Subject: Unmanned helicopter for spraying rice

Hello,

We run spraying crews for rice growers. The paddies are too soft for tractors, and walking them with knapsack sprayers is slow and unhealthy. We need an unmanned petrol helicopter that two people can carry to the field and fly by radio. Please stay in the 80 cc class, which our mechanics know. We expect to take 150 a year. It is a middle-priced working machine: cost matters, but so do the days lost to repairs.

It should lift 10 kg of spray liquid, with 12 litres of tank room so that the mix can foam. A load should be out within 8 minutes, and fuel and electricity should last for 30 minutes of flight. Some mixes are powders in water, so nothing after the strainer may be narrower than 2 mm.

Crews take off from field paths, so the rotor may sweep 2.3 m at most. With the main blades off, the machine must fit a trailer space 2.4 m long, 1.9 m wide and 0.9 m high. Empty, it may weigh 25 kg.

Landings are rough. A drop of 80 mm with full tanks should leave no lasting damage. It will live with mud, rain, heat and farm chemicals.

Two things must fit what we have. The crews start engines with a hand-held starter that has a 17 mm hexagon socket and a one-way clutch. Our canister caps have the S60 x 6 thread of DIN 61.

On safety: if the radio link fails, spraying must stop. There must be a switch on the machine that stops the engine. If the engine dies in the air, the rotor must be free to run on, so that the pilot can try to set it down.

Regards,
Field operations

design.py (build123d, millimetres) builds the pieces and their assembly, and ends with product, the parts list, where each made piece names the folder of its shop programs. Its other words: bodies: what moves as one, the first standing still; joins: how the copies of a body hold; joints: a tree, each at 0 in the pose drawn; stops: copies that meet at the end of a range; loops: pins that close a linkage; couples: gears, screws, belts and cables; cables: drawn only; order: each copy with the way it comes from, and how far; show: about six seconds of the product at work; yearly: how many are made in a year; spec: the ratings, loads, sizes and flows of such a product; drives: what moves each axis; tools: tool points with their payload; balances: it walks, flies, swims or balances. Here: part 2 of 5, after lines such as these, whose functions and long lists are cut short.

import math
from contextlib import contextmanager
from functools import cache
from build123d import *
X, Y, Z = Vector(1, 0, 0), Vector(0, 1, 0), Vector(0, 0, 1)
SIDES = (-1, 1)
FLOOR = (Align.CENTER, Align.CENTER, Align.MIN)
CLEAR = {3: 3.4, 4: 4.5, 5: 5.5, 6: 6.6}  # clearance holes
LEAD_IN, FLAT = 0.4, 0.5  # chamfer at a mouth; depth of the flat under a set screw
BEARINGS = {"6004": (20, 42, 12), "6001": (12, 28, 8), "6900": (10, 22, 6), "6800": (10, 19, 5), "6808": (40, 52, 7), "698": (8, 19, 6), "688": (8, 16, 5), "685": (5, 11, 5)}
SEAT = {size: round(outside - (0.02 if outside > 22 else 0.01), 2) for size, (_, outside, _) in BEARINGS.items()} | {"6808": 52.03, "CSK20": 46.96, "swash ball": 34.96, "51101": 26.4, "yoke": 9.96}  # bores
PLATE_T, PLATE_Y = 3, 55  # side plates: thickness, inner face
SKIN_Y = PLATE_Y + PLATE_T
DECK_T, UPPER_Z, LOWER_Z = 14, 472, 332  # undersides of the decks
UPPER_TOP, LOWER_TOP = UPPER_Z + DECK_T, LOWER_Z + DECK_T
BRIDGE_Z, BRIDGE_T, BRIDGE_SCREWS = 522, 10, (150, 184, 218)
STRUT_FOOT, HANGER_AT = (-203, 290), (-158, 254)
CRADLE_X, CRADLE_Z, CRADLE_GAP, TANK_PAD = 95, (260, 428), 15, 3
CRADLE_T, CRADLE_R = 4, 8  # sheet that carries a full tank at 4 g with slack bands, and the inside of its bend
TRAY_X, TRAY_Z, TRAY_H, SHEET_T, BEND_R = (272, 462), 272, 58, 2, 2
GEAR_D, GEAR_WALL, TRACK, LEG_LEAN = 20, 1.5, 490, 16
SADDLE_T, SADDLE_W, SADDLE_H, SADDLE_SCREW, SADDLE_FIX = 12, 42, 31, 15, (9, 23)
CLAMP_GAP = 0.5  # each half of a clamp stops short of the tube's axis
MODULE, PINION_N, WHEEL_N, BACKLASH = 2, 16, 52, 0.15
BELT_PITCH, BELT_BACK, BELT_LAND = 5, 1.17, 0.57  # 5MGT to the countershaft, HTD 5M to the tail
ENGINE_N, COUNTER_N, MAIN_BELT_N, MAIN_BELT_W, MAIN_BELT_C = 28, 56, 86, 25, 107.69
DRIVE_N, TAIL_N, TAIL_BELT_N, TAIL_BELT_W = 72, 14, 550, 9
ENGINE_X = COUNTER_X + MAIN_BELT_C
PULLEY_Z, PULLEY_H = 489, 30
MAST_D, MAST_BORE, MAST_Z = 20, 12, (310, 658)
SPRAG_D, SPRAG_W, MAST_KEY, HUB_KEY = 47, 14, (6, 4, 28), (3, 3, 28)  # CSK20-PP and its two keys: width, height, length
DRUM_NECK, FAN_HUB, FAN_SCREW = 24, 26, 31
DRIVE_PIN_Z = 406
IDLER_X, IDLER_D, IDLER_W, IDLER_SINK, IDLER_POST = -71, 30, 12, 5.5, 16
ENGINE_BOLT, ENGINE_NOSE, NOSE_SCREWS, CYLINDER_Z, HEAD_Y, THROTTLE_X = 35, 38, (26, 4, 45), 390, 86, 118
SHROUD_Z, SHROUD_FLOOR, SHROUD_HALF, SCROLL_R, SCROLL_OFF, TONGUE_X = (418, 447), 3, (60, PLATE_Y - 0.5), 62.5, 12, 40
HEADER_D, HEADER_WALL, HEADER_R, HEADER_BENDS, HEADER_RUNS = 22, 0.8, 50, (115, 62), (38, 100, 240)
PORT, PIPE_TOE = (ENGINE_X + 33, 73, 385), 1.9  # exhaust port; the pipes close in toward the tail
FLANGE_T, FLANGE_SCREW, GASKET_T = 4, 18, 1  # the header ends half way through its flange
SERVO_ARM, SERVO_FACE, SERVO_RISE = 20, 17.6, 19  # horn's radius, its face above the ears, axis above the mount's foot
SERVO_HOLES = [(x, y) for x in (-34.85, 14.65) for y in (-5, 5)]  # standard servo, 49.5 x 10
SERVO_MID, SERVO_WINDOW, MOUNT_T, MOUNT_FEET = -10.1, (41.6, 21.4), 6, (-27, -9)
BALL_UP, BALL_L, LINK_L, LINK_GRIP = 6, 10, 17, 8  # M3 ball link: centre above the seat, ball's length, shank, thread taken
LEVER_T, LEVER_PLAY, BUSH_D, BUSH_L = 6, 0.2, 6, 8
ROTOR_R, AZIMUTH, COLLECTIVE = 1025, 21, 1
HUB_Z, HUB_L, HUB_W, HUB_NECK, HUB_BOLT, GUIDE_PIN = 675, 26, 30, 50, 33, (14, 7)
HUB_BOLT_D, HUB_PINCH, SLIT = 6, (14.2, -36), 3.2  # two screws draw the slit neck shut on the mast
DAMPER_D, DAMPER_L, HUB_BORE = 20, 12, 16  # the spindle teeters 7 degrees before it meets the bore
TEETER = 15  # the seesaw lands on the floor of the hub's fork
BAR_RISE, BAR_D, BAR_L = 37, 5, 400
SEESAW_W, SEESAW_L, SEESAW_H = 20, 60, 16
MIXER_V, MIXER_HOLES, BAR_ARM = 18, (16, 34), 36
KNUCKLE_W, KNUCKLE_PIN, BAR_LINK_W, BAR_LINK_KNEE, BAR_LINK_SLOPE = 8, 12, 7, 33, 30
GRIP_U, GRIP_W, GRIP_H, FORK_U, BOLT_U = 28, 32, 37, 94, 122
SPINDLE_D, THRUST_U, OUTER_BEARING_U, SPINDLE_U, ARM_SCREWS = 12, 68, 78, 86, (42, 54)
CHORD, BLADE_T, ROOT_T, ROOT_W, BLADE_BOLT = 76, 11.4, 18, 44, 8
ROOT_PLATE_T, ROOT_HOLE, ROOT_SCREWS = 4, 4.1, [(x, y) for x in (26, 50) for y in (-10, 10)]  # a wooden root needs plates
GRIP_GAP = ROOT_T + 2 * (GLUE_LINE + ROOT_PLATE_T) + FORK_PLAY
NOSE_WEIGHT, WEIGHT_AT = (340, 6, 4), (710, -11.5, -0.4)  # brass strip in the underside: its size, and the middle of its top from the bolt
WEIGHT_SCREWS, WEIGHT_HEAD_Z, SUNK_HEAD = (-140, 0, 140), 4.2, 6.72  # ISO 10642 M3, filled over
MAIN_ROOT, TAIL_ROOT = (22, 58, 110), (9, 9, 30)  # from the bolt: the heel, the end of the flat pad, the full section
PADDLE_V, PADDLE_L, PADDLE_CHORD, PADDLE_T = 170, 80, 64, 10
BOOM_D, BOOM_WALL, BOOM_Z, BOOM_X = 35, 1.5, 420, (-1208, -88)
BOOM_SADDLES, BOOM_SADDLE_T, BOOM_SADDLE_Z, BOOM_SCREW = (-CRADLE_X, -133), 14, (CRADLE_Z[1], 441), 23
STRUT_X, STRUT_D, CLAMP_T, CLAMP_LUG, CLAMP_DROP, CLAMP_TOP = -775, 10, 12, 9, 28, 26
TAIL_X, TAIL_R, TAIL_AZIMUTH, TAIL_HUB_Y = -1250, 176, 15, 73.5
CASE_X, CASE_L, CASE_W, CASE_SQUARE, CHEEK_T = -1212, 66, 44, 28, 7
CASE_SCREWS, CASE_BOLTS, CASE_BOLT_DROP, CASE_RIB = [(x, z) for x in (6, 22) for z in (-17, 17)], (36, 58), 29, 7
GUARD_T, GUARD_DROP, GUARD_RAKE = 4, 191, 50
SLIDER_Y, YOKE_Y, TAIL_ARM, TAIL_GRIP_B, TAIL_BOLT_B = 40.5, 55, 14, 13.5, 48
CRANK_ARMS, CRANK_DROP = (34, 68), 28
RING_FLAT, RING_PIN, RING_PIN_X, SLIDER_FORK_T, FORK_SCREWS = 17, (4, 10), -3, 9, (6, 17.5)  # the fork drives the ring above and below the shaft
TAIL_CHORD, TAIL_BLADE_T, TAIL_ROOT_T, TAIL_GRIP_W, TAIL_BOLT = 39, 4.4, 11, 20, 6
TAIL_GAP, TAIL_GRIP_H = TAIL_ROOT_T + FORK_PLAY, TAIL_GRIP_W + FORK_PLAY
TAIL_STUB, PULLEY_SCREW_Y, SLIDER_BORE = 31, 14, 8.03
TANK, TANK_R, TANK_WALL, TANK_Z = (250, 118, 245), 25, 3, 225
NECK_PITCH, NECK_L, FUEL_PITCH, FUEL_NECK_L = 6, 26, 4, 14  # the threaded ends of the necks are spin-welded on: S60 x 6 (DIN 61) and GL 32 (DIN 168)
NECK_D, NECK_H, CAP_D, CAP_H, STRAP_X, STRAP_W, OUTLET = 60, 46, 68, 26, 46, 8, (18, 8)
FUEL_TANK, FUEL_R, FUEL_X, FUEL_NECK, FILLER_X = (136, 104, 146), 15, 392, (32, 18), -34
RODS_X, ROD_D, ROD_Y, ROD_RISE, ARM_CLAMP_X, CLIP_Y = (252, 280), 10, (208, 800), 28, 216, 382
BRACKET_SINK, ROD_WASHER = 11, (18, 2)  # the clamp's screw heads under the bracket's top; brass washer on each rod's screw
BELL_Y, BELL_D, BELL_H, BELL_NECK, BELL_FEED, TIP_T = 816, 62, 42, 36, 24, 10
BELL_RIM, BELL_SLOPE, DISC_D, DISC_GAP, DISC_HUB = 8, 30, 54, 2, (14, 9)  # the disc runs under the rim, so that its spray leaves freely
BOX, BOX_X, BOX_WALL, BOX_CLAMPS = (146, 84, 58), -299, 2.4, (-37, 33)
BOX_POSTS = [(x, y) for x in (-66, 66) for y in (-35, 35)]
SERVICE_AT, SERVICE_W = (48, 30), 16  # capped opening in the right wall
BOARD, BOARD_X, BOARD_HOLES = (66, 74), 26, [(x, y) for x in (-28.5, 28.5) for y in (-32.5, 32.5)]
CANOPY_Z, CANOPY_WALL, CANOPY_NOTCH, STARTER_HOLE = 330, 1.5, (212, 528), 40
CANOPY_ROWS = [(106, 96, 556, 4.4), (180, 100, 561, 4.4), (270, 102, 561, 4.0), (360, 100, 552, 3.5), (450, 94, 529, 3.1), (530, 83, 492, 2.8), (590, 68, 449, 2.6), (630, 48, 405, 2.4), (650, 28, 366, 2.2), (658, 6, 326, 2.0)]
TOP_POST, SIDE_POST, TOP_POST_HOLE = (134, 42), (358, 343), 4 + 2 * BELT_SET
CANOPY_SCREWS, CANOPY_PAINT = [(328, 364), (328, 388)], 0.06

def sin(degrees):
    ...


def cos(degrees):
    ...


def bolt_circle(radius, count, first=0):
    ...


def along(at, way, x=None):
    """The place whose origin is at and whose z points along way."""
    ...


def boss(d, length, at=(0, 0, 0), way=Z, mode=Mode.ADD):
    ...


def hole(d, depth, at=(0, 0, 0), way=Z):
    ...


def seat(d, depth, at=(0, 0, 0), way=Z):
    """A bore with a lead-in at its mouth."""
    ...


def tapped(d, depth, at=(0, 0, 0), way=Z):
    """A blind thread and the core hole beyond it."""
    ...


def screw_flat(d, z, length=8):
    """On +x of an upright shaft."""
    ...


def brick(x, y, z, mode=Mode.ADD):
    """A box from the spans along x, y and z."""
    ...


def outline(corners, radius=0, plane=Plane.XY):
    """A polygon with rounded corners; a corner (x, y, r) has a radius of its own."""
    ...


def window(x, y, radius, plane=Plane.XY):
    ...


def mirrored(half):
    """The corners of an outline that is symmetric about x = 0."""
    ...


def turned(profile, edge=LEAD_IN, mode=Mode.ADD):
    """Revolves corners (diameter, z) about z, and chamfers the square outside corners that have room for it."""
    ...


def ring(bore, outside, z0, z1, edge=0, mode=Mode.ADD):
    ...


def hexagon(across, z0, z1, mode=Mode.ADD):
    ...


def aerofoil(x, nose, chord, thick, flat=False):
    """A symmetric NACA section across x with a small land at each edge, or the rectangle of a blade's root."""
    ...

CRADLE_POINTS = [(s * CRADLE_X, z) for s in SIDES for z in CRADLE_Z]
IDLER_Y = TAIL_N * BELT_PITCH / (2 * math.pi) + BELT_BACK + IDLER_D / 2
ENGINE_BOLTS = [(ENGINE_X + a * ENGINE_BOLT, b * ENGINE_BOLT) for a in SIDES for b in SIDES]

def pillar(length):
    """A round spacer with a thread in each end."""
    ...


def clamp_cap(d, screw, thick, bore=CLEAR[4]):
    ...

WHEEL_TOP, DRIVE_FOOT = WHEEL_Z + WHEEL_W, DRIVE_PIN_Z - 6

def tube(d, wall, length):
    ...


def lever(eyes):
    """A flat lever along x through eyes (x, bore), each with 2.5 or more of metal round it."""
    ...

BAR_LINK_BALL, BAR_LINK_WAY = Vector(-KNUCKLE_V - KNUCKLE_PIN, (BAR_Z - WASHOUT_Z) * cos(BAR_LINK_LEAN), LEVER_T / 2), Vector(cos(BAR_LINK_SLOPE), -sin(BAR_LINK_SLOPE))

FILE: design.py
@cache
def make_bar_link():
    """Origin at its lower eye; it reaches round the grip to a ball on the teeter axis."""
    end, knee = (BAR_LINK_BALL + BAR_LINK_WAY * reach - Z * LEVER_T / 2 for reach in (LINK_L, BAR_LINK_KNEE))
    with BuildPart() as link:
        with BuildSketch():
            Circle(BUSH_D / 2 + 2.5)
            SlotCenterPoint(knee / 2, knee, BAR_LINK_W)
            with Locations((end + knee) / 2):
                Rectangle(BAR_LINK_KNEE - LINK_L, BAR_LINK_W, rotation=-BAR_LINK_SLOPE)
        extrude(amount=LEVER_T)
        seat(BUSH_D, LEVER_T, (0, 0, LEVER_T), -Z)
        tapped(3, LINK_GRIP + 1, end + Z * LEVER_T / 2, BAR_LINK_WAY)
    return link.part


FORK_FLOOR = round(BAR_RISE - (SEESAW_H / 2 + HUB_W / 2 * sin(TEETER)) / cos(TEETER), 1)
SLIT_TOP = MAST_Z[1] - HUB_Z - 3


@cache
def make_hub():
    ear = SEESAW_W / 2 + LEVER_PLAY
    half = [(18.5, -HUB_NECK, 2), (18.5, -15, 5), (HUB_L, -15, 2), (HUB_L, 15, 2), (ear + LEVER_T, 15, 5), (ear + LEVER_T, BAR_RISE + 7), (ear, BAR_RISE + 7), (ear, FORK_FLOOR, 3.1)]
    with BuildPart() as hub:
        extrude(outline(mirrored(half), 0, Plane.XZ), HUB_W / 2, both=True)
        extrude(outline(mirrored([(HUB_W / 2, -HUB_NECK), (HUB_W / 2, FORK_FLOOR), (7, FORK_FLOOR, 5), (7, BAR_RISE + 7, 6.5)]), 0, Plane.YZ), HUB_L, both=True, mode=Mode.INTERSECT)
        hole(HUB_BORE, 2 * HUB_L, (-HUB_L, 0, 0), X)
        hole(BUSH_D, 2 * HUB_L, (-HUB_L, 0, BAR_RISE), X)
        seat(MAST_D, MAST_Z[1] - HUB_Z + HUB_NECK, (0, 0, -HUB_NECK))
        hole(HUB_BOLT_D, HUB_W, (0, -HUB_W / 2, -HUB_BOLT), Y)
        extrude(window((-SLIT / 2, SLIT / 2), (-HUB_NECK - SLIT, SLIT_TOP), 1.55, Plane.YZ), HUB_L, both=True, mode=Mode.SUBTRACT)
        for s in SIDES:
            seat(DAMPER_D, DAMPER_L - 1, (s * HUB_L, 0, 0), -s * X)
            hole(3, 9, (s * GUIDE_PIN[0], s * GUIDE_PIN[1], -HUB_NECK))
            for d, way in ((CLEAR[4], s * Y), (4, -s * Y)):
                hole(d, HUB_W / 2, (s * HUB_PINCH[0], 0, HUB_PINCH[1]), way)
    return hub.part


@cache
def make_spindle():
    with BuildPart() as spindle:
        ring(0, SPINDLE_D, -SPINDLE_U, SPINDLE_U, LEAD_IN)
        for s in SIDES:
            tapped(6, 16, (0, 0, s * SPINDLE_U), -s * Z)
    return spindle.part


@cache
def make_thrust_cap():
    with BuildPart() as cap:
        ring(CLEAR[6], 18, 0, 3, LEAD_IN)
    return cap.part


@cache
def make_main_grip():
    end = BOLT_U + GRIP_W / 2
    with BuildPart() as grip:
        extrude(window((-GRIP_W / 2, GRIP_W / 2), (-GRIP_W / 2, GRIP_W / 2), 9, Plane.YZ.offset(GRIP_U)), FORK_U - 12 - GRIP_U)
        extrude(outline([(FORK_U - 12, -GRIP_W / 2), (end, -GRIP_W / 2, 14), (end, GRIP_W / 2, 14), (FORK_U - 12, GRIP_W / 2)]), GRIP_H / 2, both=True)
        extrude(window((FORK_U, end + 10), (-GRIP_GAP / 2, GRIP_GAP / 2), 5, Plane.XZ), GRIP_W, both=True, mode=Mode.SUBTRACT)
        extrude(outline([(end - 1 - GRIP_GAP / 2, 0), (end, -GRIP_GAP / 2 - 1), (end, GRIP_GAP / 2 + 1)], 0, Plane.XZ), GRIP_W, both=True, mode=Mode.SUBTRACT)  # lead-in
        seat(SEAT["6001"], 8, (GRIP_U, 0, 0), X)
        hole(19, FORK_U, (GRIP_U, 0, 0), X)
        hole(SEAT["51101"], FORK_U, (THRUST_U, 0, 0), X)
        hole(SEAT["6001"], FORK_U, (OUTER_BEARING_U - 1, 0, 0), X)  # no shoulder on this ring: the pull goes through the thrust bearing
        hole(BLADE_BOLT, GRIP_H, (BOLT_U, 0, -GRIP_H / 2))
        for u in ARM_SCREWS:
            hole(3, 9, (u, GRIP_W / 2, 0), -Y)
    return grip.part


PITCH_ARM = MIXER_V + MIXER_HOLES[0]


@cache
def make_pitch_arm():
    side, lug = GRIP_W / 2, GRIP_U + 8
    with BuildPart() as arm:
        extrude(outline([(GRIP_U, side), (ARM_SCREWS[1] + 5, side), (ARM_SCREWS[1] + 5, side + 4, 2), (lug, side + 4, 3), (lug, PITCH_ARM + 4.5, 2), (GRIP_U, PITCH_ARM + 4.5, 1)]), 5, both=True)
        hole(3, 8, (GRIP_U, PITCH_ARM, 0), X)
        for u in ARM_SCREWS:
            hole(CLEAR[3], 8, (u, side, 0), Y)
    return arm.part


def root_outline(width, heel, pad, corner=0):
    return outline([(-heel, -width / 2, width * 0.4), (pad, -width / 2), (pad, width / 2), (-heel, width / 2, width * 0.4)], corner)


@cache
def make_root_plate():
    """Bonded and bolted on each face of the root; the blade bolt bears on the plates alone."""
    with BuildPart() as plate:
        extrude(root_outline(ROOT_W, *MAIN_ROOT[:2], 8), ROOT_PLATE_T)
        hole(BLADE_BOLT, ROOT_PLATE_T)
        for x, y in ROOT_SCREWS:
            hole(ROOT_HOLE, ROOT_PLATE_T, (x, y, 0))
    return plate.part


def blade(length, chord, thick, root_w, root_t, heel, pad, blend, bolt):
    """Along x from its bolt at the origin; the leading edge looks to -y."""
    nose = -0.29 * chord
    with BuildPart() as wing:
        extrude(root_outline(root_w, heel, pad), root_t / 2, both=True)
        loft([aerofoil(pad, -root_w / 2, root_w, root_t, flat=True), aerofoil(blend, nose, chord, thick), aerofoil(length, nose, chord, thick)], ruled=True)
        hole(bolt, root_t, (0, 0, -root_t / 2))
    return wing.part


WEIGHT_SLOT = (NOSE_WEIGHT[0] + NOSE_WEIGHT[1] + 0.4, NOSE_WEIGHT[1] + 0.2)
WEIGHT_SINK = SUNK_HEAD + BLADE_T - 2 * WEIGHT_HEAD_Z


@cache
def make_main_blade():
    with BuildPart() as wing:
        add(blade(ROTOR_R - BOLT_U, CHORD, BLADE_T, ROOT_W, ROOT_T, *MAIN_ROOT, BLADE_BOLT + 1))
        with BuildSketch(Plane.XY.offset(WEIGHT_AT[2])):
            with Locations(WEIGHT_AT[:2]):
                SlotOverall(*WEIGHT_SLOT)
        extrude(amount=-BLADE_T, mode=Mode.SUBTRACT)
        for x, y in ROOT_SCREWS:
            hole(ROOT_HOLE, ROOT_T, (x, y, -ROOT_T / 2))
        with Locations(*[(WEIGHT_AT[0] + x, WEIGHT_AT[1], BLADE_T / 2) for x in WEIGHT_SCREWS]):
            CounterSinkHole(CLEAR[3] / 2, WEIGHT_SINK / 2, BLADE_T, 90)
    return wing.part


@cache
def make_nose_weight():
    """Brings the outer blade's centre of mass forward to a third of the chord, against flutter."""
    with BuildPart() as strip:
        Box(*NOSE_WEIGHT[1:], NOSE_WEIGHT[0], align=FLOOR)
        for x in WEIGHT_SCREWS:
            hole(3, NOSE_WEIGHT[2], (0, -NOSE_WEIGHT[2] / 2, NOSE_WEIGHT[0] / 2 + x), Y)
    return strip.part


@cache
def make_seesaw():
    with BuildPart() as seesaw:
        extrude(window((-SEESAW_W / 2, SEESAW_W / 2), (-SEESAW_H / 2, SEESAW_H / 2), 3, Plane.XZ), SEESAW_L / 2, both=True)
        hole(7.5, SEESAW_L, (0, -SEESAW_L / 2, 0), Y)
        for s in SIDES:
            seat(SEAT["685"], 5, (0, s * SEESAW_L / 2, 0), -s * Y)
            for v in (0, s * MIXER_V):
                hole(3, SEESAW_W / 2 - 1, (s * SEESAW_W / 2, v, 0), -s * X)
    return seesaw.part


BAR_SCREW = SEESAW_L / 2 + 0.5 + LEVER_T / 2


@cache
def make_stabiliser_bar():
    with BuildPart() as bar:
        ring(0, BAR_D, -BAR_L / 2, BAR_L / 2, 0.5)  # M5 on both ends
        for s in SIDES:
            screw_flat(BAR_D, s * BAR_SCREW, 6)
    return bar.part


@cache
def make_bar_arm():
    """Origin at the seesaw's middle. It is cranked back so that its ball lies on the teeter axis, and teeter leaves the paddles' pitch alone."""
    near, far, face = BAR_SCREW - LEVER_T / 2, BAR_SCREW + LEVER_T / 2, BALL_UP - BAR_ARM
    with BuildPart() as arm:
        extrude(outline([(6, near), (6, far), (-15, far, 8), (face, 18, 8), (face, -4), (face + LEVER_T, -4), (face + LEVER_T, 16, 4), (-12.5, near, 4)]), 6, both=True)
        for s in SIDES:
            brick((face, -6), (-4, far), (s * 3.5, s * 6), Mode.SUBTRACT)
        hole(BAR_D + 0.03, LEVER_T, (0, far, 0), -Y)
        hole(3, LEVER_T, (face, 0, 0), X)
        hole(3, 6, (0, BAR_SCREW, 0))
    return arm.part


@cache
def make_paddle():
    with BuildPart() as paddle:
        extrude(aerofoil(0, -0.29 * PADDLE_CHORD, PADDLE_CHORD, PADDLE_T), PADDLE_L, dir=X)
        tapped(5, BAR_L / 2 - PADDLE_V + 1, (0, 0, 0), X)
    return paddle.part


# ---------------------------------------------------------------- Boom and tail

@cache
def make_boom():
    return tube(BOOM_D, BOOM_WALL, BOOM_X[1] - BOOM_X[0])


@cache
def make_boom_saddle():
    with BuildPart() as saddle:
        extrude(window((-PLATE_Y, PLATE_Y), (CLAMP_GAP, BOOM_SADDLE_Z[1] - BOOM_Z + 6), 2), BOOM_SADDLE_T)
        hole(BOOM_D, BOOM_SADDLE_T)
        for s in SIDES:
            hole(12, BOOM_SADDLE_T, (s * 34, 14, 0))  # cable way
            tapped(4, 11, (s * BOOM_SCREW, CLAMP_GAP, BOOM_SADDLE_T / 2), Y)
            for z in BOOM_SADDLE_Z:
                tapped(4, 11, (s * PLATE_Y, z - BOOM_Z, BOOM_SADDLE_T / 2), -s * X)
    return saddle.part


@cache
def make_boom_cap():
    return clamp_cap(BOOM_D, BOOM_SCREW, BOOM_SADDLE_T)


CLAMP_SCREW = 14


@cache
def make_boom_clamp():
    """A slit ring: its lugs take the struts, its flat top the controller."""
    with BuildPart() as clamp:
        with BuildSketch():
            Circle(BOOM_D / 2 + 3)
            add(window((-CLAMP_SCREW - 4, CLAMP_SCREW + 4), (0, CLAMP_TOP), 2))
            add(window((-CLAMP_LUG, CLAMP_LUG), (-CLAMP_DROP - 5.5, 0), 2))
            Circle(BOOM_D / 2, mode=Mode.SUBTRACT)
            Rectangle(SLIT, 2 * CLAMP_DROP, align=(Align.CENTER, Align.MAX), mode=Mode.SUBTRACT)
        extrude(amount=CLAMP_T / 2, both=True)
        hole(CLEAR[4], 2 * CLAMP_LUG, (-CLAMP_LUG, -CLAMP_DROP, 0), X)
        for s in SIDES:
            tapped(3, 8, (s * CLAMP_SCREW, CLAMP_TOP, 0), -Y)
    return clamp.part


EYE_T, EYE_NECK = 7, 16  # strut end: thickness of the eye, bolt to the tube's end
STRUT_ENDS = (Vector(STRUT_X, CLAMP_LUG + EYE_T / 2, BOOM_Z - CLAMP_DROP), Vector(STRUT_FOOT[0], SKIN_Y + EYE_T / 2, STRUT_FOOT[1]))
STRUT_SPAN = STRUT_ENDS[1] - STRUT_ENDS[0]
STRUT_SPLAY = math.degrees(math.asin(STRUT_SPAN.Y / STRUT_SPAN.length))
STRUT_L = round(STRUT_SPAN.length - 2 * EYE_NECK - 0.5)


@cache
def make_strut():
    return tube(STRUT_D, 1, STRUT_L)


GUIDE_REACH, LEAD_EYE = 46, bolt_circle(22.5, 1, 60)[0]


def boom_ring():
    """With an eye for the compass's lead."""
    with BuildSketch() as shape:
        Circle(BOOM_D / 2 + 2)
        Circle(BOOM_D / 2 + 0.1, mode=Mode.SUBTRACT)
        with Locations(LEAD_EYE):
            Circle(4)
            Circle(2, mode=Mode.SUBTRACT)
    return shape.sketch


@cache
def make_rod_guide():
    with BuildPart() as guide:
        with BuildSketch():
            add(boom_ring())
            add(window((BOOM_D / 2 + 1, GUIDE_REACH), (-3, 3), 0))
            with Locations((GUIDE_REACH, 0)):
                Circle(8)
                Circle(6, mode=Mode.SUBTRACT)
        extrude(amount=7, both=True)
    return guide.part


@cache
def make_boom_band():
    with BuildPart() as ring_alone:
        extrude(boom_ring(), 7, both=True)
    return ring_alone.part


@cache
def make_tail_case():
    """z runs forward along the boom, y is up."""
    with BuildPart() as case:
        extrude(window((-CASE_W / 2, CASE_W / 2), (-CASE_W / 2, CASE_W / 2), 2), CASE_SQUARE)
        with BuildSketch(Plane.XY.offset(CASE_SQUARE)):
            Circle(CASE_W / 2 - 1)
            add(window((-CASE_RIB, CASE_RIB), (-CASE_BOLT_DROP - 4, 0), 2))
            fillet([v for v in vertices() if abs(abs(v.X) - CASE_RIB) < 0.01 and v.Y > -CASE_W / 2], 4.2)
        extrude(amount=CASE_L - CASE_SQUARE)
        seat(BOOM_D, CASE_L - (BOOM_X[0] - CASE_X), (0, 0, CASE_L), -Z)
        hole(BOOM_D - 4, CASE_L)
        brick((-SLIT / 2, SLIT / 2), (-CASE_W, 0), (0, CASE_L), Mode.SUBTRACT)
        for z in CASE_BOLTS:
            hole(CLEAR[3], 2 * CASE_RIB, (-CASE_RIB, -CASE_BOLT_DROP, z), X)
        for z, y in CASE_SCREWS:
            for s in SIDES:
                tapped(3, 7, (s * CASE_W / 2, y, z), -s * X)
    return case.part


CHEEK_POST = -20  # spacer behind the pulley


@cache
def make_tail_cheek():
    """Origin on the tail shaft; z = 0 is the inner face."""
    front = CASE_X - TAIL_X
    with BuildPart() as cheek:
        extrude(outline([(CHEEK_POST - 6, -9, 6), (0, -16, 20), (front, -CASE_W / 2, 10), (front + CASE_SQUARE, -CASE_W / 2, 3), (front + CASE_SQUARE, CASE_W / 2, 3),
                         (front, CASE_W / 2, 10), (0, 16, 20), (CHEEK_POST - 6, 9, 6)]), CHEEK_T)
        seat(SEAT["698"], 6)
        hole(16, CHEEK_T)
        hole(16, CHEEK_T, (front - 12, 0, 0))
        hole(CLEAR[4], CHEEK_T, (CHEEK_POST, 0, 0))
        for x, y in CASE_SCREWS:
            hole(CLEAR[3], CHEEK_T, (front + x, y, 0))
    return cheek.part


@cache
def make_tail_post():
    return pillar(CASE_W)


@cache
def make_tail_guard():
    """Origin at the rear clamp bolt."""
    span, foot = CASE_BOLTS[1] - CASE_BOLTS[0], -GUARD_DROP
    with BuildPart() as guard:
        extrude(outline([(-6, 5, 3), (span + 12, 5, 3), (span + 6 - GUARD_RAKE, foot, 4), (-GUARD_RAKE - 18, foot, 3), (-GUARD_RAKE - 18, foot + 8, 3), (-GUARD_RAKE - 1, foot + 9, 3)]), GUARD_T)
        extrude(outline([(-1, -10), (span, -10), (span + 1 - GUARD_RAKE, foot + 10), (7 - GUARD_RAKE, foot + 10)], 3), GUARD_T, mode=Mode.SUBTRACT)
        for x in (0, span):
            hole(CLEAR[3], GUARD_T, (x, 0, 0))
    return guard.part


TAIL_SHAFT_Y = (-TAIL_HUB_Y - 9, CASE_W / 2 + CHEEK_T)


@cache
def make_tail_shaft():
    with BuildPart() as shaft:
        ring(0, 8, 0, TAIL_SHAFT_Y[1] - TAIL_SHAFT_Y[0], LEAD_IN)
        for y in (-TAIL_HUB_Y, PULLEY_SCREW_Y):
            screw_flat(8, y - TAIL_SHAFT_Y[0])
    return shaft.part


@cache
def make_tail_hub():
    """z along the blades, y along the shaft."""
    half = [(16, 7), (10, 10), (10, TAIL_GRIP_B), (8, TAIL_GRIP_B), (8, TAIL_STUB), (0, TAIL_STUB)]
    with BuildPart() as hub:
        turned([(d, -z) for d, z in half[::-1]] + half, 0.3)
        hole(8, 16, (0, -8, 0), Y)
        hole(4, 8, (0, 0, 0), X)
        for s in SIDES:
            tapped(5, 11, (0, 0, s * TAIL_STUB), -s * Z)
    return hub.part


@cache
def make_tail_grip():
    """x along the blade, z along the shaft."""
    end, side = TAIL_BOLT_B + 8, TAIL_GRIP_W / 2
    with BuildPart() as grip:
        extrude(window((-side, side), (-TAIL_GRIP_H / 2, TAIL_GRIP_H / 2), 4, Plane.YZ.offset(TAIL_GRIP_B)), end - TAIL_GRIP_B)
        extrude(outline([(side - 1, -4), (TAIL_ARM + 4, -4, 3), (TAIL_ARM + 4, 4, 3), (side - 1, 4)], 0, Plane.YZ.offset(TAIL_GRIP_B)), 7)
        extrude(window((TAIL_STUB + 4, end + 5), (-TAIL_GAP / 2, TAIL_GAP / 2), 3, Plane.XZ), side, both=True, mode=Mode.SUBTRACT)
        seat(SEAT["688"], 5, (TAIL_GRIP_B, 0, 0), X)
        hole(11.5, end, (TAIL_GRIP_B, 0, 0), X)
        hole(SEAT["688"], end, (TAIL_GRIP_B + 7, 0, 0), X)
        hole(TAIL_BOLT, TAIL_GRIP_H, (TAIL_BOLT_B, 0, -TAIL_GRIP_H / 2))
        hole(3, 7, (TAIL_GRIP_B, TAIL_ARM, 0), X)
    return grip.part


@cache
def make_tail_blade():
    return blade(TAIL_R - TAIL_BOLT_B, TAIL_CHORD, TAIL_BLADE_T, 19, TAIL_ROOT_T, *TAIL_ROOT, TAIL_BOLT)


@cache
def make_tail_slider():
    """z runs outward from the middle of its bearing."""
    yoke = YOKE_Y - SLIDER_Y + 4
    with BuildPart() as slider:
        turned([(SLIDER_BORE, -4.5), (12.6, -4.5), (12.6, -2.5), (10.01, -2.5), (10.01, yoke), (9.8, yoke + 1), (9.8, yoke + 2.5), (SLIDER_BORE, yoke + 2.5)], 0.3)
    return slider.part


YOKE_W = TAIL_GRIP_B - LEVER_T - 2 * LEVER_PLAY


@cache
def make_tail_yoke():
    with BuildPart() as yoke:
        extrude(window((-YOKE_W, YOKE_W), (-TAIL_ARM - 4, TAIL_ARM + 4), 1.5), 4, both=True)
        boss(12.6, YOKE_Y - SLIDER_Y - 2.5, way=-Z)
        seat(SEAT["yoke"], YOKE_Y - SLIDER_Y + 2, (0, 0, SLIDER_Y + 2.5 - YOKE_Y))
        for s in SIDES:
            hole(3, 2 * YOKE_W, (-YOKE_W, s * TAIL_ARM, 0), X)
    return yoke.part


@cache
def make_tail_link():
    return lever([(0, BUSH_D), (TAIL_HUB_Y - YOKE_Y, BUSH_D)])


@cache
def make_slider_ring():
    """x forward, y up."""
    with BuildPart() as collar:
        extrude(window((-12, 12), (-RING_FLAT, RING_FLAT), 5), 4, both=True)
        seat(SEAT["6800"], 6.5, (0, 0, -4))
        hole(16, 4)
        for s in SIDES:
            seat(RING_PIN[0], RING_PIN[1] / 2, (RING_PIN_X, s * RING_FLAT, 0), -s * Y)
    return collar.part


FORK_FOOT, CRANK_X = LEVER_T / 2 - CRANK_DROP, RING_PIN_X + CRANK_ARMS[0]


@cache
def make_slider_fork():
    """Origin on the tail shaft, x forward, y up; it stands on the bellcrank, and the ring's two pins run in its slots."""
    tip, gap = RING_PIN_X - 5, RING_FLAT + LEVER_PLAY
    with BuildPart() as fork:
        extrude(outline([(tip, FORK_FOOT), (22, FORK_FOOT), (22, gap + 5, 8), (tip, gap + 5), (tip, gap), (14.5, gap, 3.1), (14.5, -gap, 3.1), (tip, -gap)]), SLIDER_FORK_T / 2, both=True)
        brick((tip, RING_PIN_X + 3), (FORK_FOOT, -FORK_FOOT), [s * (RING_PIN[0] / 2 + 0.03) for s in SIDES], Mode.SUBTRACT)
        for x in FORK_SCREWS:
            tapped(3, 8, (x, FORK_FOOT, 0), Y)
    return fork.part


@cache
def make_bellcrank():
    short, long = CRANK_X - FORK_SCREWS[0] + 4, CRANK_ARMS[1]  # the fork makes up the rest of the short arm
    with BuildPart() as crank:
        extrude(outline([(-short, -4), (6, -6.5, 6), (4, long + 4, 3.5), (-4, long + 4, 3.5), (-6, 5.5, 6), (-short, 4)]), LEVER_T)
        seat(BUSH_D, LEVER_T, (0, 0, LEVER_T), -Z)
        for x in FORK_SCREWS:
            hole(CLEAR[3], LEVER_T, (x - CRANK_X, 0, 0))
        hole(3, LEVER_T, (0, long, 0))
    return crank.part


CRANK_AT = Vector(TAIL_X + CRANK_X, -SLIDER_Y, BOOM_Z - CRANK_DROP + LEVER_T / 2 + LEVER_PLAY)


@cache
def make_crank_bracket():
    """Origin at the bellcrank's pivot; it shares the two lower screws of the right cheek."""
    back = SLIDER_Y - CASE_W / 2 - CHEEK_T
    screws = [(CASE_X + x - CRANK_AT.X, BOOM_Z + z - CRANK_AT.Z) for x, z in CASE_SCREWS if z < 0]
    with BuildPart() as bracket:
        extrude(outline([(-4, -4.5, 3), (4, -4.5, 3), (4, back - 5, 3), (screws[1][0] + 5, back - 5, 2), (screws[1][0] + 5, back), (-4, back)]), 13)
        hole(3, 13)
        for x, z in screws:
            hole(CLEAR[3], 8, (x, back, z), -Y)
    return bracket.part


# ---------------------------------------------------------------- Tanks and spray arms

def tank(size, radius, neck_d, neck_h, neck_x=0, outlet=None):
    with BuildPart() as vessel:
        for wall, mode in ((0, Mode.ADD), (TANK_WALL, Mode.SUBTRACT)):
            with BuildPart(mode=mode) as room:
                with Locations((0, 0, size[2] / 2)):
                    Box(*(v - 2 * wall for v in size))
                fillet(room.edges(), radius - wall)
                boss(neck_d - 2 * wall, neck_h + 10, (neck_x, 0, size[2] - 10))
                if wall:
                    fillet([e for e in room.edges().filter_by(GeomType.CIRCLE) if abs(e.radius - neck_d / 2 + wall) < 0.01 and e.center().Z < size[2]], wall - 0.1)
        if outlet:
            hole(12, 2 * TANK_WALL, (*outlet, 0))
    return vessel.part


@cache
def make_spray_tank():
    return tank(TANK, TANK_R, NECK_D, NECK_H - NECK_L, outlet=(OUTLET[0], 0))


@cache
def make_fuel_tank():  # under the canopy
    return tank(FUEL_TANK, FUEL_R, FUEL_NECK[0], FUEL_NECK[1] - FUEL_NECK_L, FILLER_X)


CRADLE_L, CRADLE_SHELF, CRADLE_H = 2 * CRADLE_X + 18, TANK[1] - TANK_R, CRADLE_Z[1] + 12 - TANK_Z


@cache
def make_tank_cradle():
    """Origin at the inside of the bend; the shelf reaches out along y."""
    with BuildPart() as cradle:
        extrude(outline([(-CRADLE_T, -CRADLE_T, CRADLE_R + CRADLE_T), (CRADLE_SHELF, -CRADLE_T), (CRADLE_SHELF, 0), (0, 0, CRADLE_R), (0, CRADLE_H), (-CRADLE_T, CRADLE_H)], 0, Plane.YZ), CRADLE_L / 2, both=True)
        extrude(window((-CRADLE_X + 14, CRADLE_X - 14), (50, CRADLE_H - 24), 20, Plane.XZ), CRADLE_T, mode=Mode.SUBTRACT)
        extrude(window((-STRAP_X + 10, STRAP_X - 10), (24, CRADLE_SHELF - 14), 10), -CRADLE_T, mode=Mode.SUBTRACT)
        for x, z in CRADLE_POINTS:
            hole(CLEAR[4], CRADLE_T, (x, 0, z - TANK_Z), -Y)
    return cradle.part


ROD_PITCH, RODS_MID, BRACKET_TOP = RODS_X[1] - RODS_X[0], sum(RODS_X) / 2, ROD_RISE + 10


@cache
def make_spray_bracket():
    """Origin on the axis of the skid's upper tube, which runs along x."""
    with BuildPart() as bracket:
        extrude(window((-SADDLE_W / 2, SADDLE_W / 2), (CLAMP_GAP, BRACKET_TOP), 3, Plane.YZ), SADDLE_T)
        extrude(outline([(SADDLE_T, ROD_RISE - 9), (RODS_X[1] - ARM_CLAMP_X + 9, ROD_RISE - 9, 8), (RODS_X[1] - ARM_CLAMP_X + 9, BRACKET_TOP, 8), (SADDLE_T, BRACKET_TOP)], 0, Plane.XZ), 11, both=True)
        hole(GEAR_D, SADDLE_T, way=X)
        for s in SIDES:
            hole(CLEAR[4], BRACKET_TOP, (SADDLE_T / 2, s * SADDLE_SCREW, 0))
            hole(8, BRACKET_SINK, (SADDLE_T / 2, s * SADDLE_SCREW, BRACKET_TOP), -Z)
        for x in RODS_X:
            hole(ROD_D + 0.1, 22, (x - ARM_CLAMP_X, -11, ROD_RISE), Y)
            hole(4, BRACKET_TOP - ROD_RISE, (x - ARM_CLAMP_X, 0, ROD_RISE))
    return bracket.part


@cache
def make_arm_cap():
    """Tapped for the two screws that come down through the spray bracket."""
    return clamp_cap(GEAR_D, SADDLE_SCREW, SADDLE_T, 4)


@cache
def make_spray_rod():
    return tube(ROD_D, 1, ROD_Y[1] - ROD_Y[0])


@cache
def make_rod_clip():
    with BuildPart() as clip:
        with BuildSketch():
            Rectangle(ROD_PITCH, 6)
            with GridLocations(ROD_PITCH, 0, 2, 1):
                Circle(ROD_D / 2 + 3)
                Circle(ROD_D / 2 + 0.1, mode=Mode.SUBTRACT)
        extrude(amount=6)
    return clip.part


BELL_DROP, BELL_SCREW = 6, (6, 12)  # the bell's top under the rods; its screws across and under the rods


@cache
def make_tip_bracket():
    with BuildPart() as bracket:
        extrude(outline(mirrored([(11, -BELL_SCREW[1] - 5, 4), (ROD_PITCH / 2 + 9, -5, 6), (ROD_PITCH / 2 + 9, 8.5, 7)])), TIP_T)
        for s in SIDES:
            seat(ROD_D + 0.1, TIP_T, (s * ROD_PITCH / 2, 0, TIP_T), -Z)
            hole(CLEAR[3], TIP_T, (s * BELL_SCREW[0], -BELL_SCREW[1], 0))
    return bracket.part


MOTOR_D, MOTOR_SEAT, MOTOR_L, MOTOR_SCREW = 24.4, 24.5, 30.8, 22  # can of a size 370 motor, its seat, and the set screw above the bell's rim
FEED_AT = Vector(0, BELL_FEED, BELL_RIM + (BELL_D / 2 - BELL_FEED) * sin(BELL_SLOPE) / cos(BELL_SLOPE))
FEED_WAY = Vector(0, sin(BELL_SLOPE), cos(BELL_SLOPE))  # square to the shoulder: the liquid lands well inside the disc's edge


@cache
def make_nozzle_bell():
    """Rim on z = 0; the flat for the bracket looks to -y, the feed lies toward +y."""
    flat, shoulder = BELL_Y - ROD_Y[1], BELL_RIM + (BELL_D - BELL_NECK) / 2 * sin(BELL_SLOPE) / cos(BELL_SLOPE)
    with BuildPart() as bell:
        turned([(BELL_D - 4, 0), (BELL_D, 0), (BELL_D, BELL_RIM), (BELL_NECK, shoulder), (BELL_NECK, BELL_H), (0, BELL_H), (0, MOTOR_L), (MOTOR_SEAT, MOTOR_L), (MOTOR_SEAT, 3), (BELL_D - 4, 3)])
        brick((-BELL_D / 2, BELL_D / 2), (-BELL_D / 2, -flat), (BELL_H - 13, BELL_H), Mode.SUBTRACT)
        hole(6, BELL_H)  # for the leads, which are potted in with silicone
        hole(5, 14, FEED_AT + FEED_WAY, -FEED_WAY)
        hole(3, BELL_NECK / 2, (0, 0, MOTOR_SCREW), X)
        for s in SIDES:
            tapped(3, 8, (s * BELL_SCREW[0], -flat, BELL_H + BELL_DROP - BELL_SCREW[1]), Y)
    return bell.part


DISC_SCREW = DISC_HUB[1] - 3.5


@cache
def make_spray_disc():
    """The wet face lies on z = 0."""
    hub, height = DISC_HUB
    with BuildPart() as disc:
        turned([(2.05, 0), (DISC_D, 0), (DISC_D, 0.8), (DISC_D - 6, 2), (hub, 2), (hub, height), (2.05, height)], 0.3)
        hole(3, hub / 2, (0, 0, DISC_SCREW), X)
    return disc.part


# ---------------------------------------------------------------- Controller box and canopy

BOX_Z = BOOM_Z + CLAMP_TOP + SHEET_T
WAY_Y, WAY_H = (5, 23), 37  # the two notches for the cable seals


@cache
def make_box_floor():
    with BuildPart() as floor:
        extrude(window((-BOX[0] / 2, BOX[0] / 2), (-BOX[1] / 2, BOX[1] / 2), 4), SHEET_T)
        for x, y in [*BOX_POSTS, *((x, s * CLAMP_SCREW) for x in BOX_CLAMPS for s in SIDES), *((BOARD_X + x, y) for x, y in BOARD_HOLES)]:
            hole(CLEAR[3], SHEET_T, (x, y, 0))
    return floor.part


@cache
def make_box_cover():
    with BuildPart() as cover:
        extrude(window((-BOX[0] / 2, BOX[0] / 2), (-BOX[1] / 2, BOX[1] / 2), 4), BOX[2])
        chamfer(cover.edges().group_by(Axis.Z)[-1], 1)
        extrude(window((BOX_WALL - BOX[0] / 2, BOX[0] / 2 - BOX_WALL), (BOX_WALL - BOX[1] / 2, BOX[1] / 2 - BOX_WALL), 2), BOX[2] - BOX_WALL, mode=Mode.SUBTRACT)
        for x, y in BOX_POSTS:
            brick((x - math.copysign(4, x), x + math.copysign(5.5, x)), (y - math.copysign(4, y), y + math.copysign(5.5, y)), (0, BOX[2] - 2))
            hole(2.3, 12, (x, y, 0))
        for s in SIDES:
            near, far = (s * y for y in WAY_Y)
            extrude(outline([(near, -1), (far, -1), (far, WAY_H, 6), (near, WAY_H, 6)], 0, Plane.YZ.offset(BOX[0] / 2 - 4)), 5, mode=Mode.SUBTRACT)
        extrude(window(*((v - SERVICE_W / 2, v + SERVICE_W / 2) for v in SERVICE_AT), 2, Plane.XZ.offset(BOX[1] / 2)), -BOX_WALL, mode=Mode.SUBTRACT)
    return cover.part


@cache
def make_power_board():
    with BuildPart() as board:
        extrude(window((-BOARD[0] / 2, BOARD[0] / 2), (-BOARD[1] / 2, BOARD[1] / 2), 0), 1.6)
        for x, y in BOARD_HOLES:
            hole(3.2, 1.6, (x, y, 0))
    return board.part


CANOPY_BASE = CANOPY_Z - 14  # the sections stand on this level, under the trim line

def canopy_section(x, half, crown, full):
    """An arch across x: a superellipse whose walls lean in by 2 degrees."""
    height = crown - CANOPY_BASE
    shape = [(math.copysign(abs(cos(a)) ** (2 / full), cos(a)), abs(sin(a)) ** (2 / full)) for a in (0, 1.5, 6, 15, 29, 45, 61, 76, 86, 94, 104, 119, 135, 151, 165, 174, 178.5, 180)]
    points = [Vector(x, y * (half - min(height * 0.035, half / 3) * z), CANOPY_BASE + height * z) for y, z in shape]
    steps = (0, 2, 4, 6, 7.7, 9, 10.1, 11.2, 12.3, 13.7, 14.8, 15.9, 17, 18.3, 20, 22, 24, 26)
    return Wire([Edge.make_spline(points, parameters=list(steps)), Edge.make_line(points[-1], points[0])])


@cache
def canopy_body(wall=0):
    """The canopy's outer form, or with wall the room inside it; it runs on past the rear edge."""
    rows = [(CANOPY_ROWS[0][0] - 70, *CANOPY_ROWS[0][1:]), *CANOPY_ROWS]
    inset = []
    for k, (x, half, crown, full) in enumerate(rows):
        before, after = rows[max(k - 1, 0)], rows[min(k + 1, len(rows) - 1)]
        side, top = (math.atan2(before[i] - after[i], after[0] - before[0]) for i in (1, 2))
        back = wall * math.sin(side)
        inset.append((x - back, half - wall * math.cos(side), crown - wall / math.cos(top) + back * math.tan(top), full))
    return Solid.make_loft([canopy_section(*row) for row in inset])


def canopy_skin(start, way, wall=0):
    """Where a line from inside meets the canopy, and the normal there."""
    return max(canopy_body(wall).find_intersection_points(Axis(start, way)), key=lambda hit: hit[0].dot(way))


@cache
def make_canopy():
    rear = CANOPY_ROWS[0][0]
    with BuildPart() as canopy:
        add(canopy_body())
        brick((rear, 700), (-120, 120), (CANOPY_Z, 600), Mode.INTERSECT)
        add(canopy_body(CANOPY_WALL), mode=Mode.SUBTRACT)
        extrude(window((rear - 20, CANOPY_NOTCH[0]), (CANOPY_Z - 20, CANOPY_NOTCH[1]), 8, Plane.XZ), 120, both=True, mode=Mode.SUBTRACT)
        hole(STARTER_HOLE, 60, (ENGINE_X, 0, BRIDGE_Z))
        for s in SIDES:
            hole(TOP_POST_HOLE, 60, (TOP_POST[0], s * TOP_POST[1], BRIDGE_Z))
            hole(5, 60, (SIDE_POST[0], s * PLATE_Y, SIDE_POST[1]), s * Y)
            for x, z in CANOPY_SCREWS:
                hole(CLEAR[3], 60, (x, s * PLATE_Y, z), s * Y)
    return canopy.part


PAD_T = 2  # rubber washers on both sides of the canopy
TOP_POST_L = round(canopy_skin((*TOP_POST, BRIDGE_Z), Z, CANOPY_WALL)[0].Z - BRIDGE_Z - BRIDGE_T - PAD_T - 1, 1)
SIDE_POST_L = round(canopy_skin((SIDE_POST[0], 0, SIDE_POST[1]), Y, CANOPY_WALL)[0].Y - SKIN_Y - PAD_T + 0.1, 1)


@cache
def make_top_post():
    return pillar(TOP_POST_L)


@cache
def make_side_post():
    return pillar(SIDE_POST_L)


# ---------------------------------------------------------------- Bought parts

HEADS = {3: (5.5, 3, 2.5), 4: (7, 4, 3), 5: (8.5, 5, 4), 6: (10, 6, 5)}  # ISO 4762: head, height, key
SHOULDERS = {6: (10, 4.5, 3, 5, 9.5), 8: (13, 5.5, 4, 6, 11)}  # ISO 7379: head, height, key, thread and its length
BUTTONS = {3: (5.7, 1.65, 2), 4: (7.6, 2.2, 2.5)}  # ISO 7380
NUTS = {3: (5.5, 2.4, 4), 4: (7, 3.2, 5), 5: (8, 4.7, 6.2), 6: (10, 5.2, 7)}  # ISO 10511: flats, hexagon, height
WASHERS = {3: (3.2, 7, 0.5), 4: (4.3, 9, 0.8), 5: (5.3, 10, 1), 6: (6.4, 12, 1.6), 8: (8.4, 16, 1.6)}  # ISO 7089


@cache
def cap_screw(d, length):
    head, height, key = HEADS[d]
    with BuildPart() as screw:
        turned([(0, -length), (d, -length), (d, 0), (head, 0), (head, height), (0, height)], 0.3)
        hexagon(key, 0.45 * height, height, Mode.SUBTRACT)
    return screw.part


@cache
def button_screw(d, length):
    head, height, key = BUTTONS[d]
    with BuildPart() as screw:
        turned([(0, -length), (d, -length), (d, 0), (head, 0), (head, 0.15 * height), (0.8 * head, 0.65 * height), (0.45 * head, height), (0, height)], 0.3)
        hexagon(key, 0.35 * height, height, Mode.SUBTRACT)
    return screw.part


@cache
def shoulder_screw(d, length):
    head, height, key, thread_d, reach = SHOULDERS[d]
    with BuildPart() as screw:
        turned([(0, -reach), (thread_d, -reach), (thread_d, 0), (d, 0), (d, length), (head, length), (head, length + height), (0, length + height)], 0.2)
        hexagon(key, length + 0.4 * height, length + height, Mode.SUBTRACT)
    return screw.part


@cache
def sunk_screw(d, length):
    with BuildPart() as screw:
        turned([(0, -length), (d, -length), (d, (d - SUNK_HEAD) / 2), (SUNK_HEAD, 0), (0, 0)], 0.3)
        hexagon(2, -1.3, 0, Mode.SUBTRACT)
    return screw.part


@cache
def tapping_screw(d, length):
    with BuildPart() as screw:
        turned([(0, -length), (0.6, -length), (d, 2.3 - length), (d, 0), (5.5, 0), (5.5, 1.4), (3.6, 2.4), (0, 2.4)], 0)
        brick((-1.5, 1.5), (-0.35, 0.35), (1, 3), Mode.SUBTRACT)
        brick((-0.35, 0.35), (-1.5, 1.5), (1, 3), Mode.SUBTRACT)
    return screw.part


@cache
def set_screw(d, length):
    with BuildPart() as screw:
        ring(0, d, -length, 0, 0.3)
        hexagon(d / 2, -2, 0, Mode.SUBTRACT)
    return screw.part


@cache
def lock_nut(d):
    flats, body, height = NUTS[d]
    with BuildPart() as nut:
        hexagon(flats, 0, body)
        ring(0, 0.94 * flats, 0, height, 0.4)
        hole(d, height)
    return nut.part


@cache
def thin_nut(d, flats, height):
    with BuildPart() as nut:
        hexagon(flats, 0, height)
        hole(d, height)
    return nut.part


@cache
def plain(bore, outside, z0, z1, edge=0):
    """A pin, rod, washer or shim."""
    with BuildPart() as piece:
        ring(bore, outside, z0, z1, edge)
    return piece.part


@cache
def spring_pin(d, length):
    with BuildPart() as pin:
        ring(0.6 * d, d + 0.06, 0, length, 0.3)
        brick((0, d), (-0.2, 0.2), (0, length), Mode.SUBTRACT)
    return pin.part


@cache
def block(x, y, z, radius):
    """A cased unit that stands on z = 0."""
    with BuildPart() as case:
        Box(x, y, z, align=FLOOR)
        fillet(case.edges().filter_by(Axis.Z), radius)
    return case.part


@cache
def bearing_ring(size, outer):
    bore, outside, width = BEARINGS[size]
    race, seal = bore + 0.32 * (outside - bore), bore + 0.72 * (outside - bore)
    with BuildPart() as half:
        if outer:
            turned([(race + 0.1, 0.3), (seal, 0.3), (seal, 0), (outside, 0), (outside, width), (seal, width), (seal, width - 0.3), (race + 0.1, width - 0.3)], 0)
        else:
            ring(bore, race, 0, width)
    return half.part


@cache
def tail_thrust(on_shaft):
    """F8-16M: the housing washer with its balls and cage stands on z = 0; the shaft washer lies on it."""
    with BuildPart() as race:
        if on_shaft:
            ring(8, 15.8, 3.6, 5)
        else:
            ring(8.2, 16, 0, 1.4)
            ring(10.5, 13.5, 1.4, 3.6)
    return race.part


@cache
def sprag():
    """CSK20-PP, with a keyway in each ring."""
    with BuildPart() as clutch:
        ring(MAST_D, SPRAG_D, 0, SPRAG_W, 0.5)
        brick((0, MAST_D / 2 + 1.6), (-MAST_KEY[0] / 2, MAST_KEY[0] / 2), (0, SPRAG_W), Mode.SUBTRACT)
        brick(((SPRAG_D - HUB_KEY[1]) / 2, SPRAG_D), (-HUB_KEY[0] / 2, HUB_KEY[0] / 2), (0, SPRAG_W), Mode.SUBTRACT)
    return clutch.part


SNAP_RING = (4.6, 1.5)  # outside less bore, thickness


@cache
def snap_ring(bore):
    with BuildPart() as clip:
        ring(bore, bore + SNAP_RING[0], 0, SNAP_RING[1])
        brick((0, bore), (-2, 2), (0, SNAP_RING[1]), Mode.SUBTRACT)
    return clip.part


@cache
def swash_bearing(outer):
    """Polymer pivoting bearing EGLM-20, made to slide on its shaft: the bore is 20 E10, 20.04 to 20.12."""
    with BuildPart() as half:
        if outer:
            Cylinder(17.5, 12)
            Sphere(14.53, mode=Mode.SUBTRACT)
        else:
            Sphere(14.5)
            Cylinder(15, 16, mode=Mode.INTERSECT)
            Cylinder(MAST_D / 2 + 0.04, 16, mode=Mode.SUBTRACT)
    return half.part


@cache
def shaft_key(width, height=4, length=16):
    with BuildPart() as key:
        with BuildSketch():
            SlotOverall(length, width)
        extrude(amount=height)
    return key.part


@cache
def link_ball():
    """Seated on z = 0, with a neck on each side."""
    with BuildPart() as ball:
        with Locations((0, 0, BALL_UP)):
            Sphere(3.5)
        ring(0, 4.4, 0, BALL_L)
        hole(3.05, BALL_L)
    return ball.part


@cache
def link_end():
    """The eye lies about z at the origin; the tapped shank points along x."""
    with BuildPart() as end:
        Cylinder(5, 3.2)
        with Locations(along((3.5, 0, 0), X)):
            Cone(1.6, 2.8, 4, align=FLOOR)
        boss(5.6, LINK_L - 7.5, (7.5, 0, 0), X)
        hole(3, LINK_GRIP + 1, (LINK_L, 0, 0), -X)
        Sphere(3.53, mode=Mode.SUBTRACT)
    return end.part


@cache
def pushrod(length):
    with BuildPart() as rod:
        turned([(0, 0), (3, 0), (3, LINK_GRIP + 2), (4, LINK_GRIP + 2), (4, length - LINK_GRIP - 2), (3, length - LINK_GRIP - 2), (3, length), (0, length)], 0)
    return rod.part


@cache
def strut_end():
    """The eye lies about z; the spigot leaves along x, splayed toward +z."""
    way = Vector(cos(STRUT_SPLAY), 0, sin(STRUT_SPLAY))
    with BuildPart() as end:
        Cylinder(5.2, EYE_T)
        boss(4.6, EYE_NECK - 3, way * 3, way)
        with Locations(along(way * (EYE_NECK - 3), way)):
            Cone(2.3, STRUT_D / 2, 3, align=FLOOR)
        boss(STRUT_D - 2.1, 20, way * EYE_NECK, way)
        hole(4.2, EYE_T, (0, 0, -EYE_T / 2))
    return end.part


@cache
def servo_case():
    """Standard size; the ears' underside lies on z = 0, the output on the z axis."""
    with BuildPart() as case:
        extrude(window((SERVO_MID - 20.2, SERVO_MID + 20.2), (-10, 10), 1, Plane.XY.offset(-26.7)), 36.7)
        extrude(window((SERVO_MID - 27.25, SERVO_MID + 27.25), (-10, 10), 1.6), 2.5)
        boss(13, 11.6)
        hole(6, 4, (0, 0, 7.6))
        for x, y in SERVO_HOLES:
            hole(3.4, 2.5, (x, y, 0))
    return case.part


def arm_on_spindle(spindle, foot):
    """A tapped arm toward -x, on a spindle that rises from foot."""
    with BuildPart() as arm:
        boss(spindle, SERVO_FACE - foot, (0, 0, foot))
        extrude(outline([(5, -4.6, 4), (5, 4.6, 4), (-SERVO_ARM - 3.2, 3, 2.6), (-SERVO_ARM - 3.2, -3, 2.6)], 0, Plane.XY.offset(SERVO_FACE - 5)), 5)
        boss(5.5, SERVO_FACE + 1.6 - 14, (0, 0, 14))
        hole(3, 5, (-SERVO_ARM, 0, SERVO_FACE - 5))
    return arm.part


@cache
def servo_horn():
    return arm_on_spindle(5.9, 7.6)


@cache
def throttle_lever():
    return arm_on_spindle(4.9, -10)


def pitch_radius(teeth):
    return teeth * BELT_PITCH / (2 * math.pi)


def toothed_rim(teeth, z0, z1, flanges, turn=0):
    """Grooves of 5 mm pitch, the first one turn degrees from +x; flanges: the thickness below and above."""
    tip = pitch_radius(teeth) - BELT_LAND
    with BuildSketch(Plane.XY.offset(z0)) as rim:
        Circle(tip)
        with PolarLocations(tip + 0.85, teeth, turn):
            SlotOverall(6, 3.3, mode=Mode.SUBTRACT)
    extrude(rim.sketch, z1 - z0)
    for low, high in ((z0 - flanges[0], z0), (z1, z1 + flanges[1])):
        if high > low:
            ring(0, 2 * tip + 5, low, high)


PINION_TURN = (180 - AZIMUTH * WHEEL_N) / PINION_N % (360 / PINION_N)  # a gap meets the wheel's tooth


@cache
def engine_pulley():
    """Flanged below only, and the large pulley above only, so that the belt slips on."""
    with BuildPart() as pulley:
        toothed_rim(ENGINE_N, 1.5, PULLEY_H, (1.5, 0))
        hole(DRUM_NECK, PULLEY_H)
        brick((0, DRUM_NECK / 2 + 1.8), (-3, 3), (0, PULLEY_H), Mode.SUBTRACT)
    return pulley.part


@cache
def counter_pulley():
    with BuildPart() as pulley:
        toothed_rim(COUNTER_N, 0, PULLEY_H - 1.5, (0, 1.5), -PINION_TURN)
        ring(0, 16.5, UPPER_TOP - PULLEY_Z, 0)
        for z in (0, PULLEY_H - 11):
            ring(26, 76, z, z + 11, mode=Mode.SUBTRACT)
        hole(12, 2 * PULLEY_H, (0, 0, -10))
        brick((0, 7.8), (-2, 2), (-10, PULLEY_H), Mode.SUBTRACT)
    return pulley.part


@cache
def drive_pulley():
    with BuildPart() as pulley:
        toothed_rim(DRIVE_N, -5.5, 5.5, (1.2, 1.2), -AZIMUTH)
        ring(0, 30, DRIVE_FOOT - BOOM_Z, 0)
        with PolarLocations(34, 6):
            Cylinder(14, 20, mode=Mode.SUBTRACT)
        hole(MAST_D, 40, (0, 0, -30))
        hole(5, 30, (0, -15, DRIVE_PIN_Z - BOOM_Z), Y)
    return pulley.part


PULLEY_SCREW_WAY = Vector(-cos(TAIL_AZIMUTH), sin(TAIL_AZIMUTH))


@cache
def tail_pulley():
    with BuildPart() as pulley:
        toothed_rim(TAIL_N, -5.5, 5.5, (1.2, 1.2))
        turned([(0, -CASE_W / 2), (11, -CASE_W / 2), (11, -20), (18, -20), (18, 0), (11, 0), (11, CASE_W / 2), (0, CASE_W / 2)], 0)
        hole(8, CASE_W, (0, 0, -CASE_W / 2))
        hole(4, 10, (0, 0, -PULLEY_SCREW_Y), PULLEY_SCREW_WAY)
    return pulley.part


def belt_line(wheels, out=0):
    """Runs and wraps over wheels (x, y, radius; negative for a clockwise wrap), out from the pitch line."""
    runs = []
    for (x0, y0, r0), (x1, y1, r1) in zip(wheels, wheels[1:]):
        heading = math.degrees(math.atan2(y1 - y0, x1 - x0) - math.asin((r1 - r0) / math.hypot(x1 - x0, y1 - y0)))
        right = Vector(sin(heading), -cos(heading))
        runs.append(Edge.make_line(Vector(x0, y0) + right * (r0 + out), Vector(x1, y1) + right * (r1 + out)))
    wraps = [Edge.make_tangent_arc(a @ 1, a % 1, b @ 0) for a, b in zip(runs, runs[1:])]
    return [edge for pair in zip(runs, wraps) for edge in pair] + runs[-1:]


def belt_teeth(edges, first):
    """Corners of the toothed side; the first tooth stands that far along the pitch line."""
    tooth = [(-1.7, 0), (-1.4, 1), (-1, 1.6), (-0.5, 1.9), (0.5, 1.9), (1, 1.6), (1.4, 1), (1.7, 0)]
    corners, start = [], 0
    spots = [(first + k * BELT_PITCH + u, deep) for k in range(int((sum(e.length for e in edges) - first - 1.8) / BELT_PITCH) + 1) for u, deep in tooth]
    for edge in edges:
        for s, deep in spots:
            if start <= s < start + edge.length:
                share = (s - start) / edge.length
                corners.append(edge @ share + Z.cross(edge % share) * (BELT_LAND - 0.02 + deep))
        start += edge.length
    return corners


MAIN_WHEELS = [(0, 0, pitch_radius(COUNTER_N)), (MAIN_BELT_C, 0, pitch_radius(ENGINE_N))] * 2


@cache
def main_belt():
    line = belt_line(MAIN_WHEELS)[:4]
    first = (sum(e.length for e in line[:3]) + line[3].length / 2) % BELT_PITCH
    with BuildPart() as belt:
        extrude(Face(Wire(belt_line(MAIN_WHEELS, BELT_BACK)[:4]), [Wire.make_polygon(belt_teeth(line, first))]), MAIN_BELT_W / 2, both=True)
    return belt.part


def belt_wrap(wheels):
    """An open length of the tail belt with a tooth at its middle."""
    line, back, land = belt_line(wheels), belt_line(wheels, BELT_BACK), belt_line(wheels, -BELT_LAND)
    inside = [back[0] @ 0, land[0] @ 0, *belt_teeth(line, (sum(e.length for e in line) / 2 - 2) % BELT_PITCH + 2), land[-1] @ 1, back[-1] @ 1]
    return Face(Wire([*back, *Wire.make_polygon(inside, close=False).edges()]))


@cache
def tail_belt():  # the twisted runs in the boom have no teeth
    small, front, rear = pitch_radius(TAIL_N), IDLER_X - 22, TAIL_X + 20
    idler = -IDLER_D / 2 - BELT_BACK
    with BuildPart() as belt:
        extrude(belt_wrap([(front, -small, 0), (IDLER_X, -IDLER_Y, idler), (0, 0, pitch_radius(DRIVE_N)), (IDLER_X, IDLER_Y, idler), (front, small, 0)]), TAIL_BELT_W / 2, both=True)
        extrude(Plane.XZ * belt_wrap([(rear, small, 0), (TAIL_X, 0, small), (rear, -small, 0)]), TAIL_BELT_W / 2, both=True)
        for s in SIDES:
            sections = []
            for share in (0, 0.25, 0.5, 0.75, 1):
                middle = Vector(front + (rear - front) * share, s * small * (1 - share), -s * small * share)
                out = Vector(0, s * cos(90 * share), -s * sin(90 * share))
                corners = [(BELT_BACK, 1), (-BELT_LAND, 1), (-BELT_LAND, -1), (BELT_BACK, -1)]
                sections.append(Face(Wire.make_polygon([middle + out * h + X.cross(out) * w * TAIL_BELT_W / 2 for h, w in corners])))
            loft(sections, ruled=True)
    return belt.part


@cache
def idler_ring(outer):
    with BuildPart() as half:
        ring(9.1, IDLER_D, 0.4, IDLER_W - 0.4) if outer else ring(5, 9, 0, IDLER_W)
    return half.part


def port_place(s):
    """On the exhaust port of that side: x along the header, z to the left."""
    return Pos(PORT[0], s * PORT[1], PORT[2]) * Rot(0, 0, s * PIPE_TOE) * along((0, 0, 0), Y, X)


ENGINE_AT = Vector(ENGINE_X, 0, LOWER_TOP)
CYLINDER_UP, NOSE_UP, THROTTLE_UP = CYLINDER_Z - LOWER_TOP, SHROUD_Z[0] - LOWER_TOP, -DECK_T - SERVO_RISE
PORT_SCREWS = [Pos(-ENGINE_AT) * port_place(s) * Pos(0, k * FLANGE_SCREW, 0) for s in SIDES for k in SIDES]


@cache
def engine_case():
    """Flat twin on its mounting flange, with the carburettor and air filter below."""
    with BuildPart() as engine:
        extrude(window((-42, 42), (-42, 42), 7), 10)
        turned([(0, 8), (66, 8), (66, NOSE_UP), (ENGINE_NOSE - 0.03, NOSE_UP), (ENGINE_NOSE - 0.03, NOSE_UP + 4.5), (0, NOSE_UP + 4.5)], 0)
        boss(46, 2 * HEAD_Y, (0, -HEAD_Y, CYLINDER_UP), Y)
        for y in [s * y for s in SIDES for y in range(40, HEAD_Y, 6)]:
            extrude(window((-30, 30), (CYLINDER_UP - 27, CYLINDER_UP + 27), 12, Plane.XZ.offset(y)), 1, both=True)
        for s in SIDES:
            port = Pos(-ENGINE_AT) * port_place(s)
            with Locations(port * Pos(-9 - GASKET_T, 0, 0)):
                Box(18, 46, 24)
            hole(HEADER_D - 3, 9, port.position, -Plane(port).x_dir)
            boss(10, 15, (0, s * HEAD_Y, CYLINDER_UP), s * Y)  # spark plug
        for spot in PORT_SCREWS:
            hole(4, 11, spot.position, -Plane(spot).x_dir)
        brick((-17, 17), (-17, 17), (-62, 0))
        ring(0, 50, -84, -62, 3)
        boss(5, 10, (17, 0, -42), X)  # fuel nipple
        hole(5, 21, (0, 17, THROTTLE_UP), -Y)
        hole(15.1, 60, (0, 0, 40))
        for x, y in ENGINE_BOLTS:
            hole(5, 10, (x - ENGINE_X, y, 0))
        for x, y in bolt_circle(*NOSE_SCREWS):
            hole(4, 11, (x, y, NOSE_UP), -Z)
    return engine.part
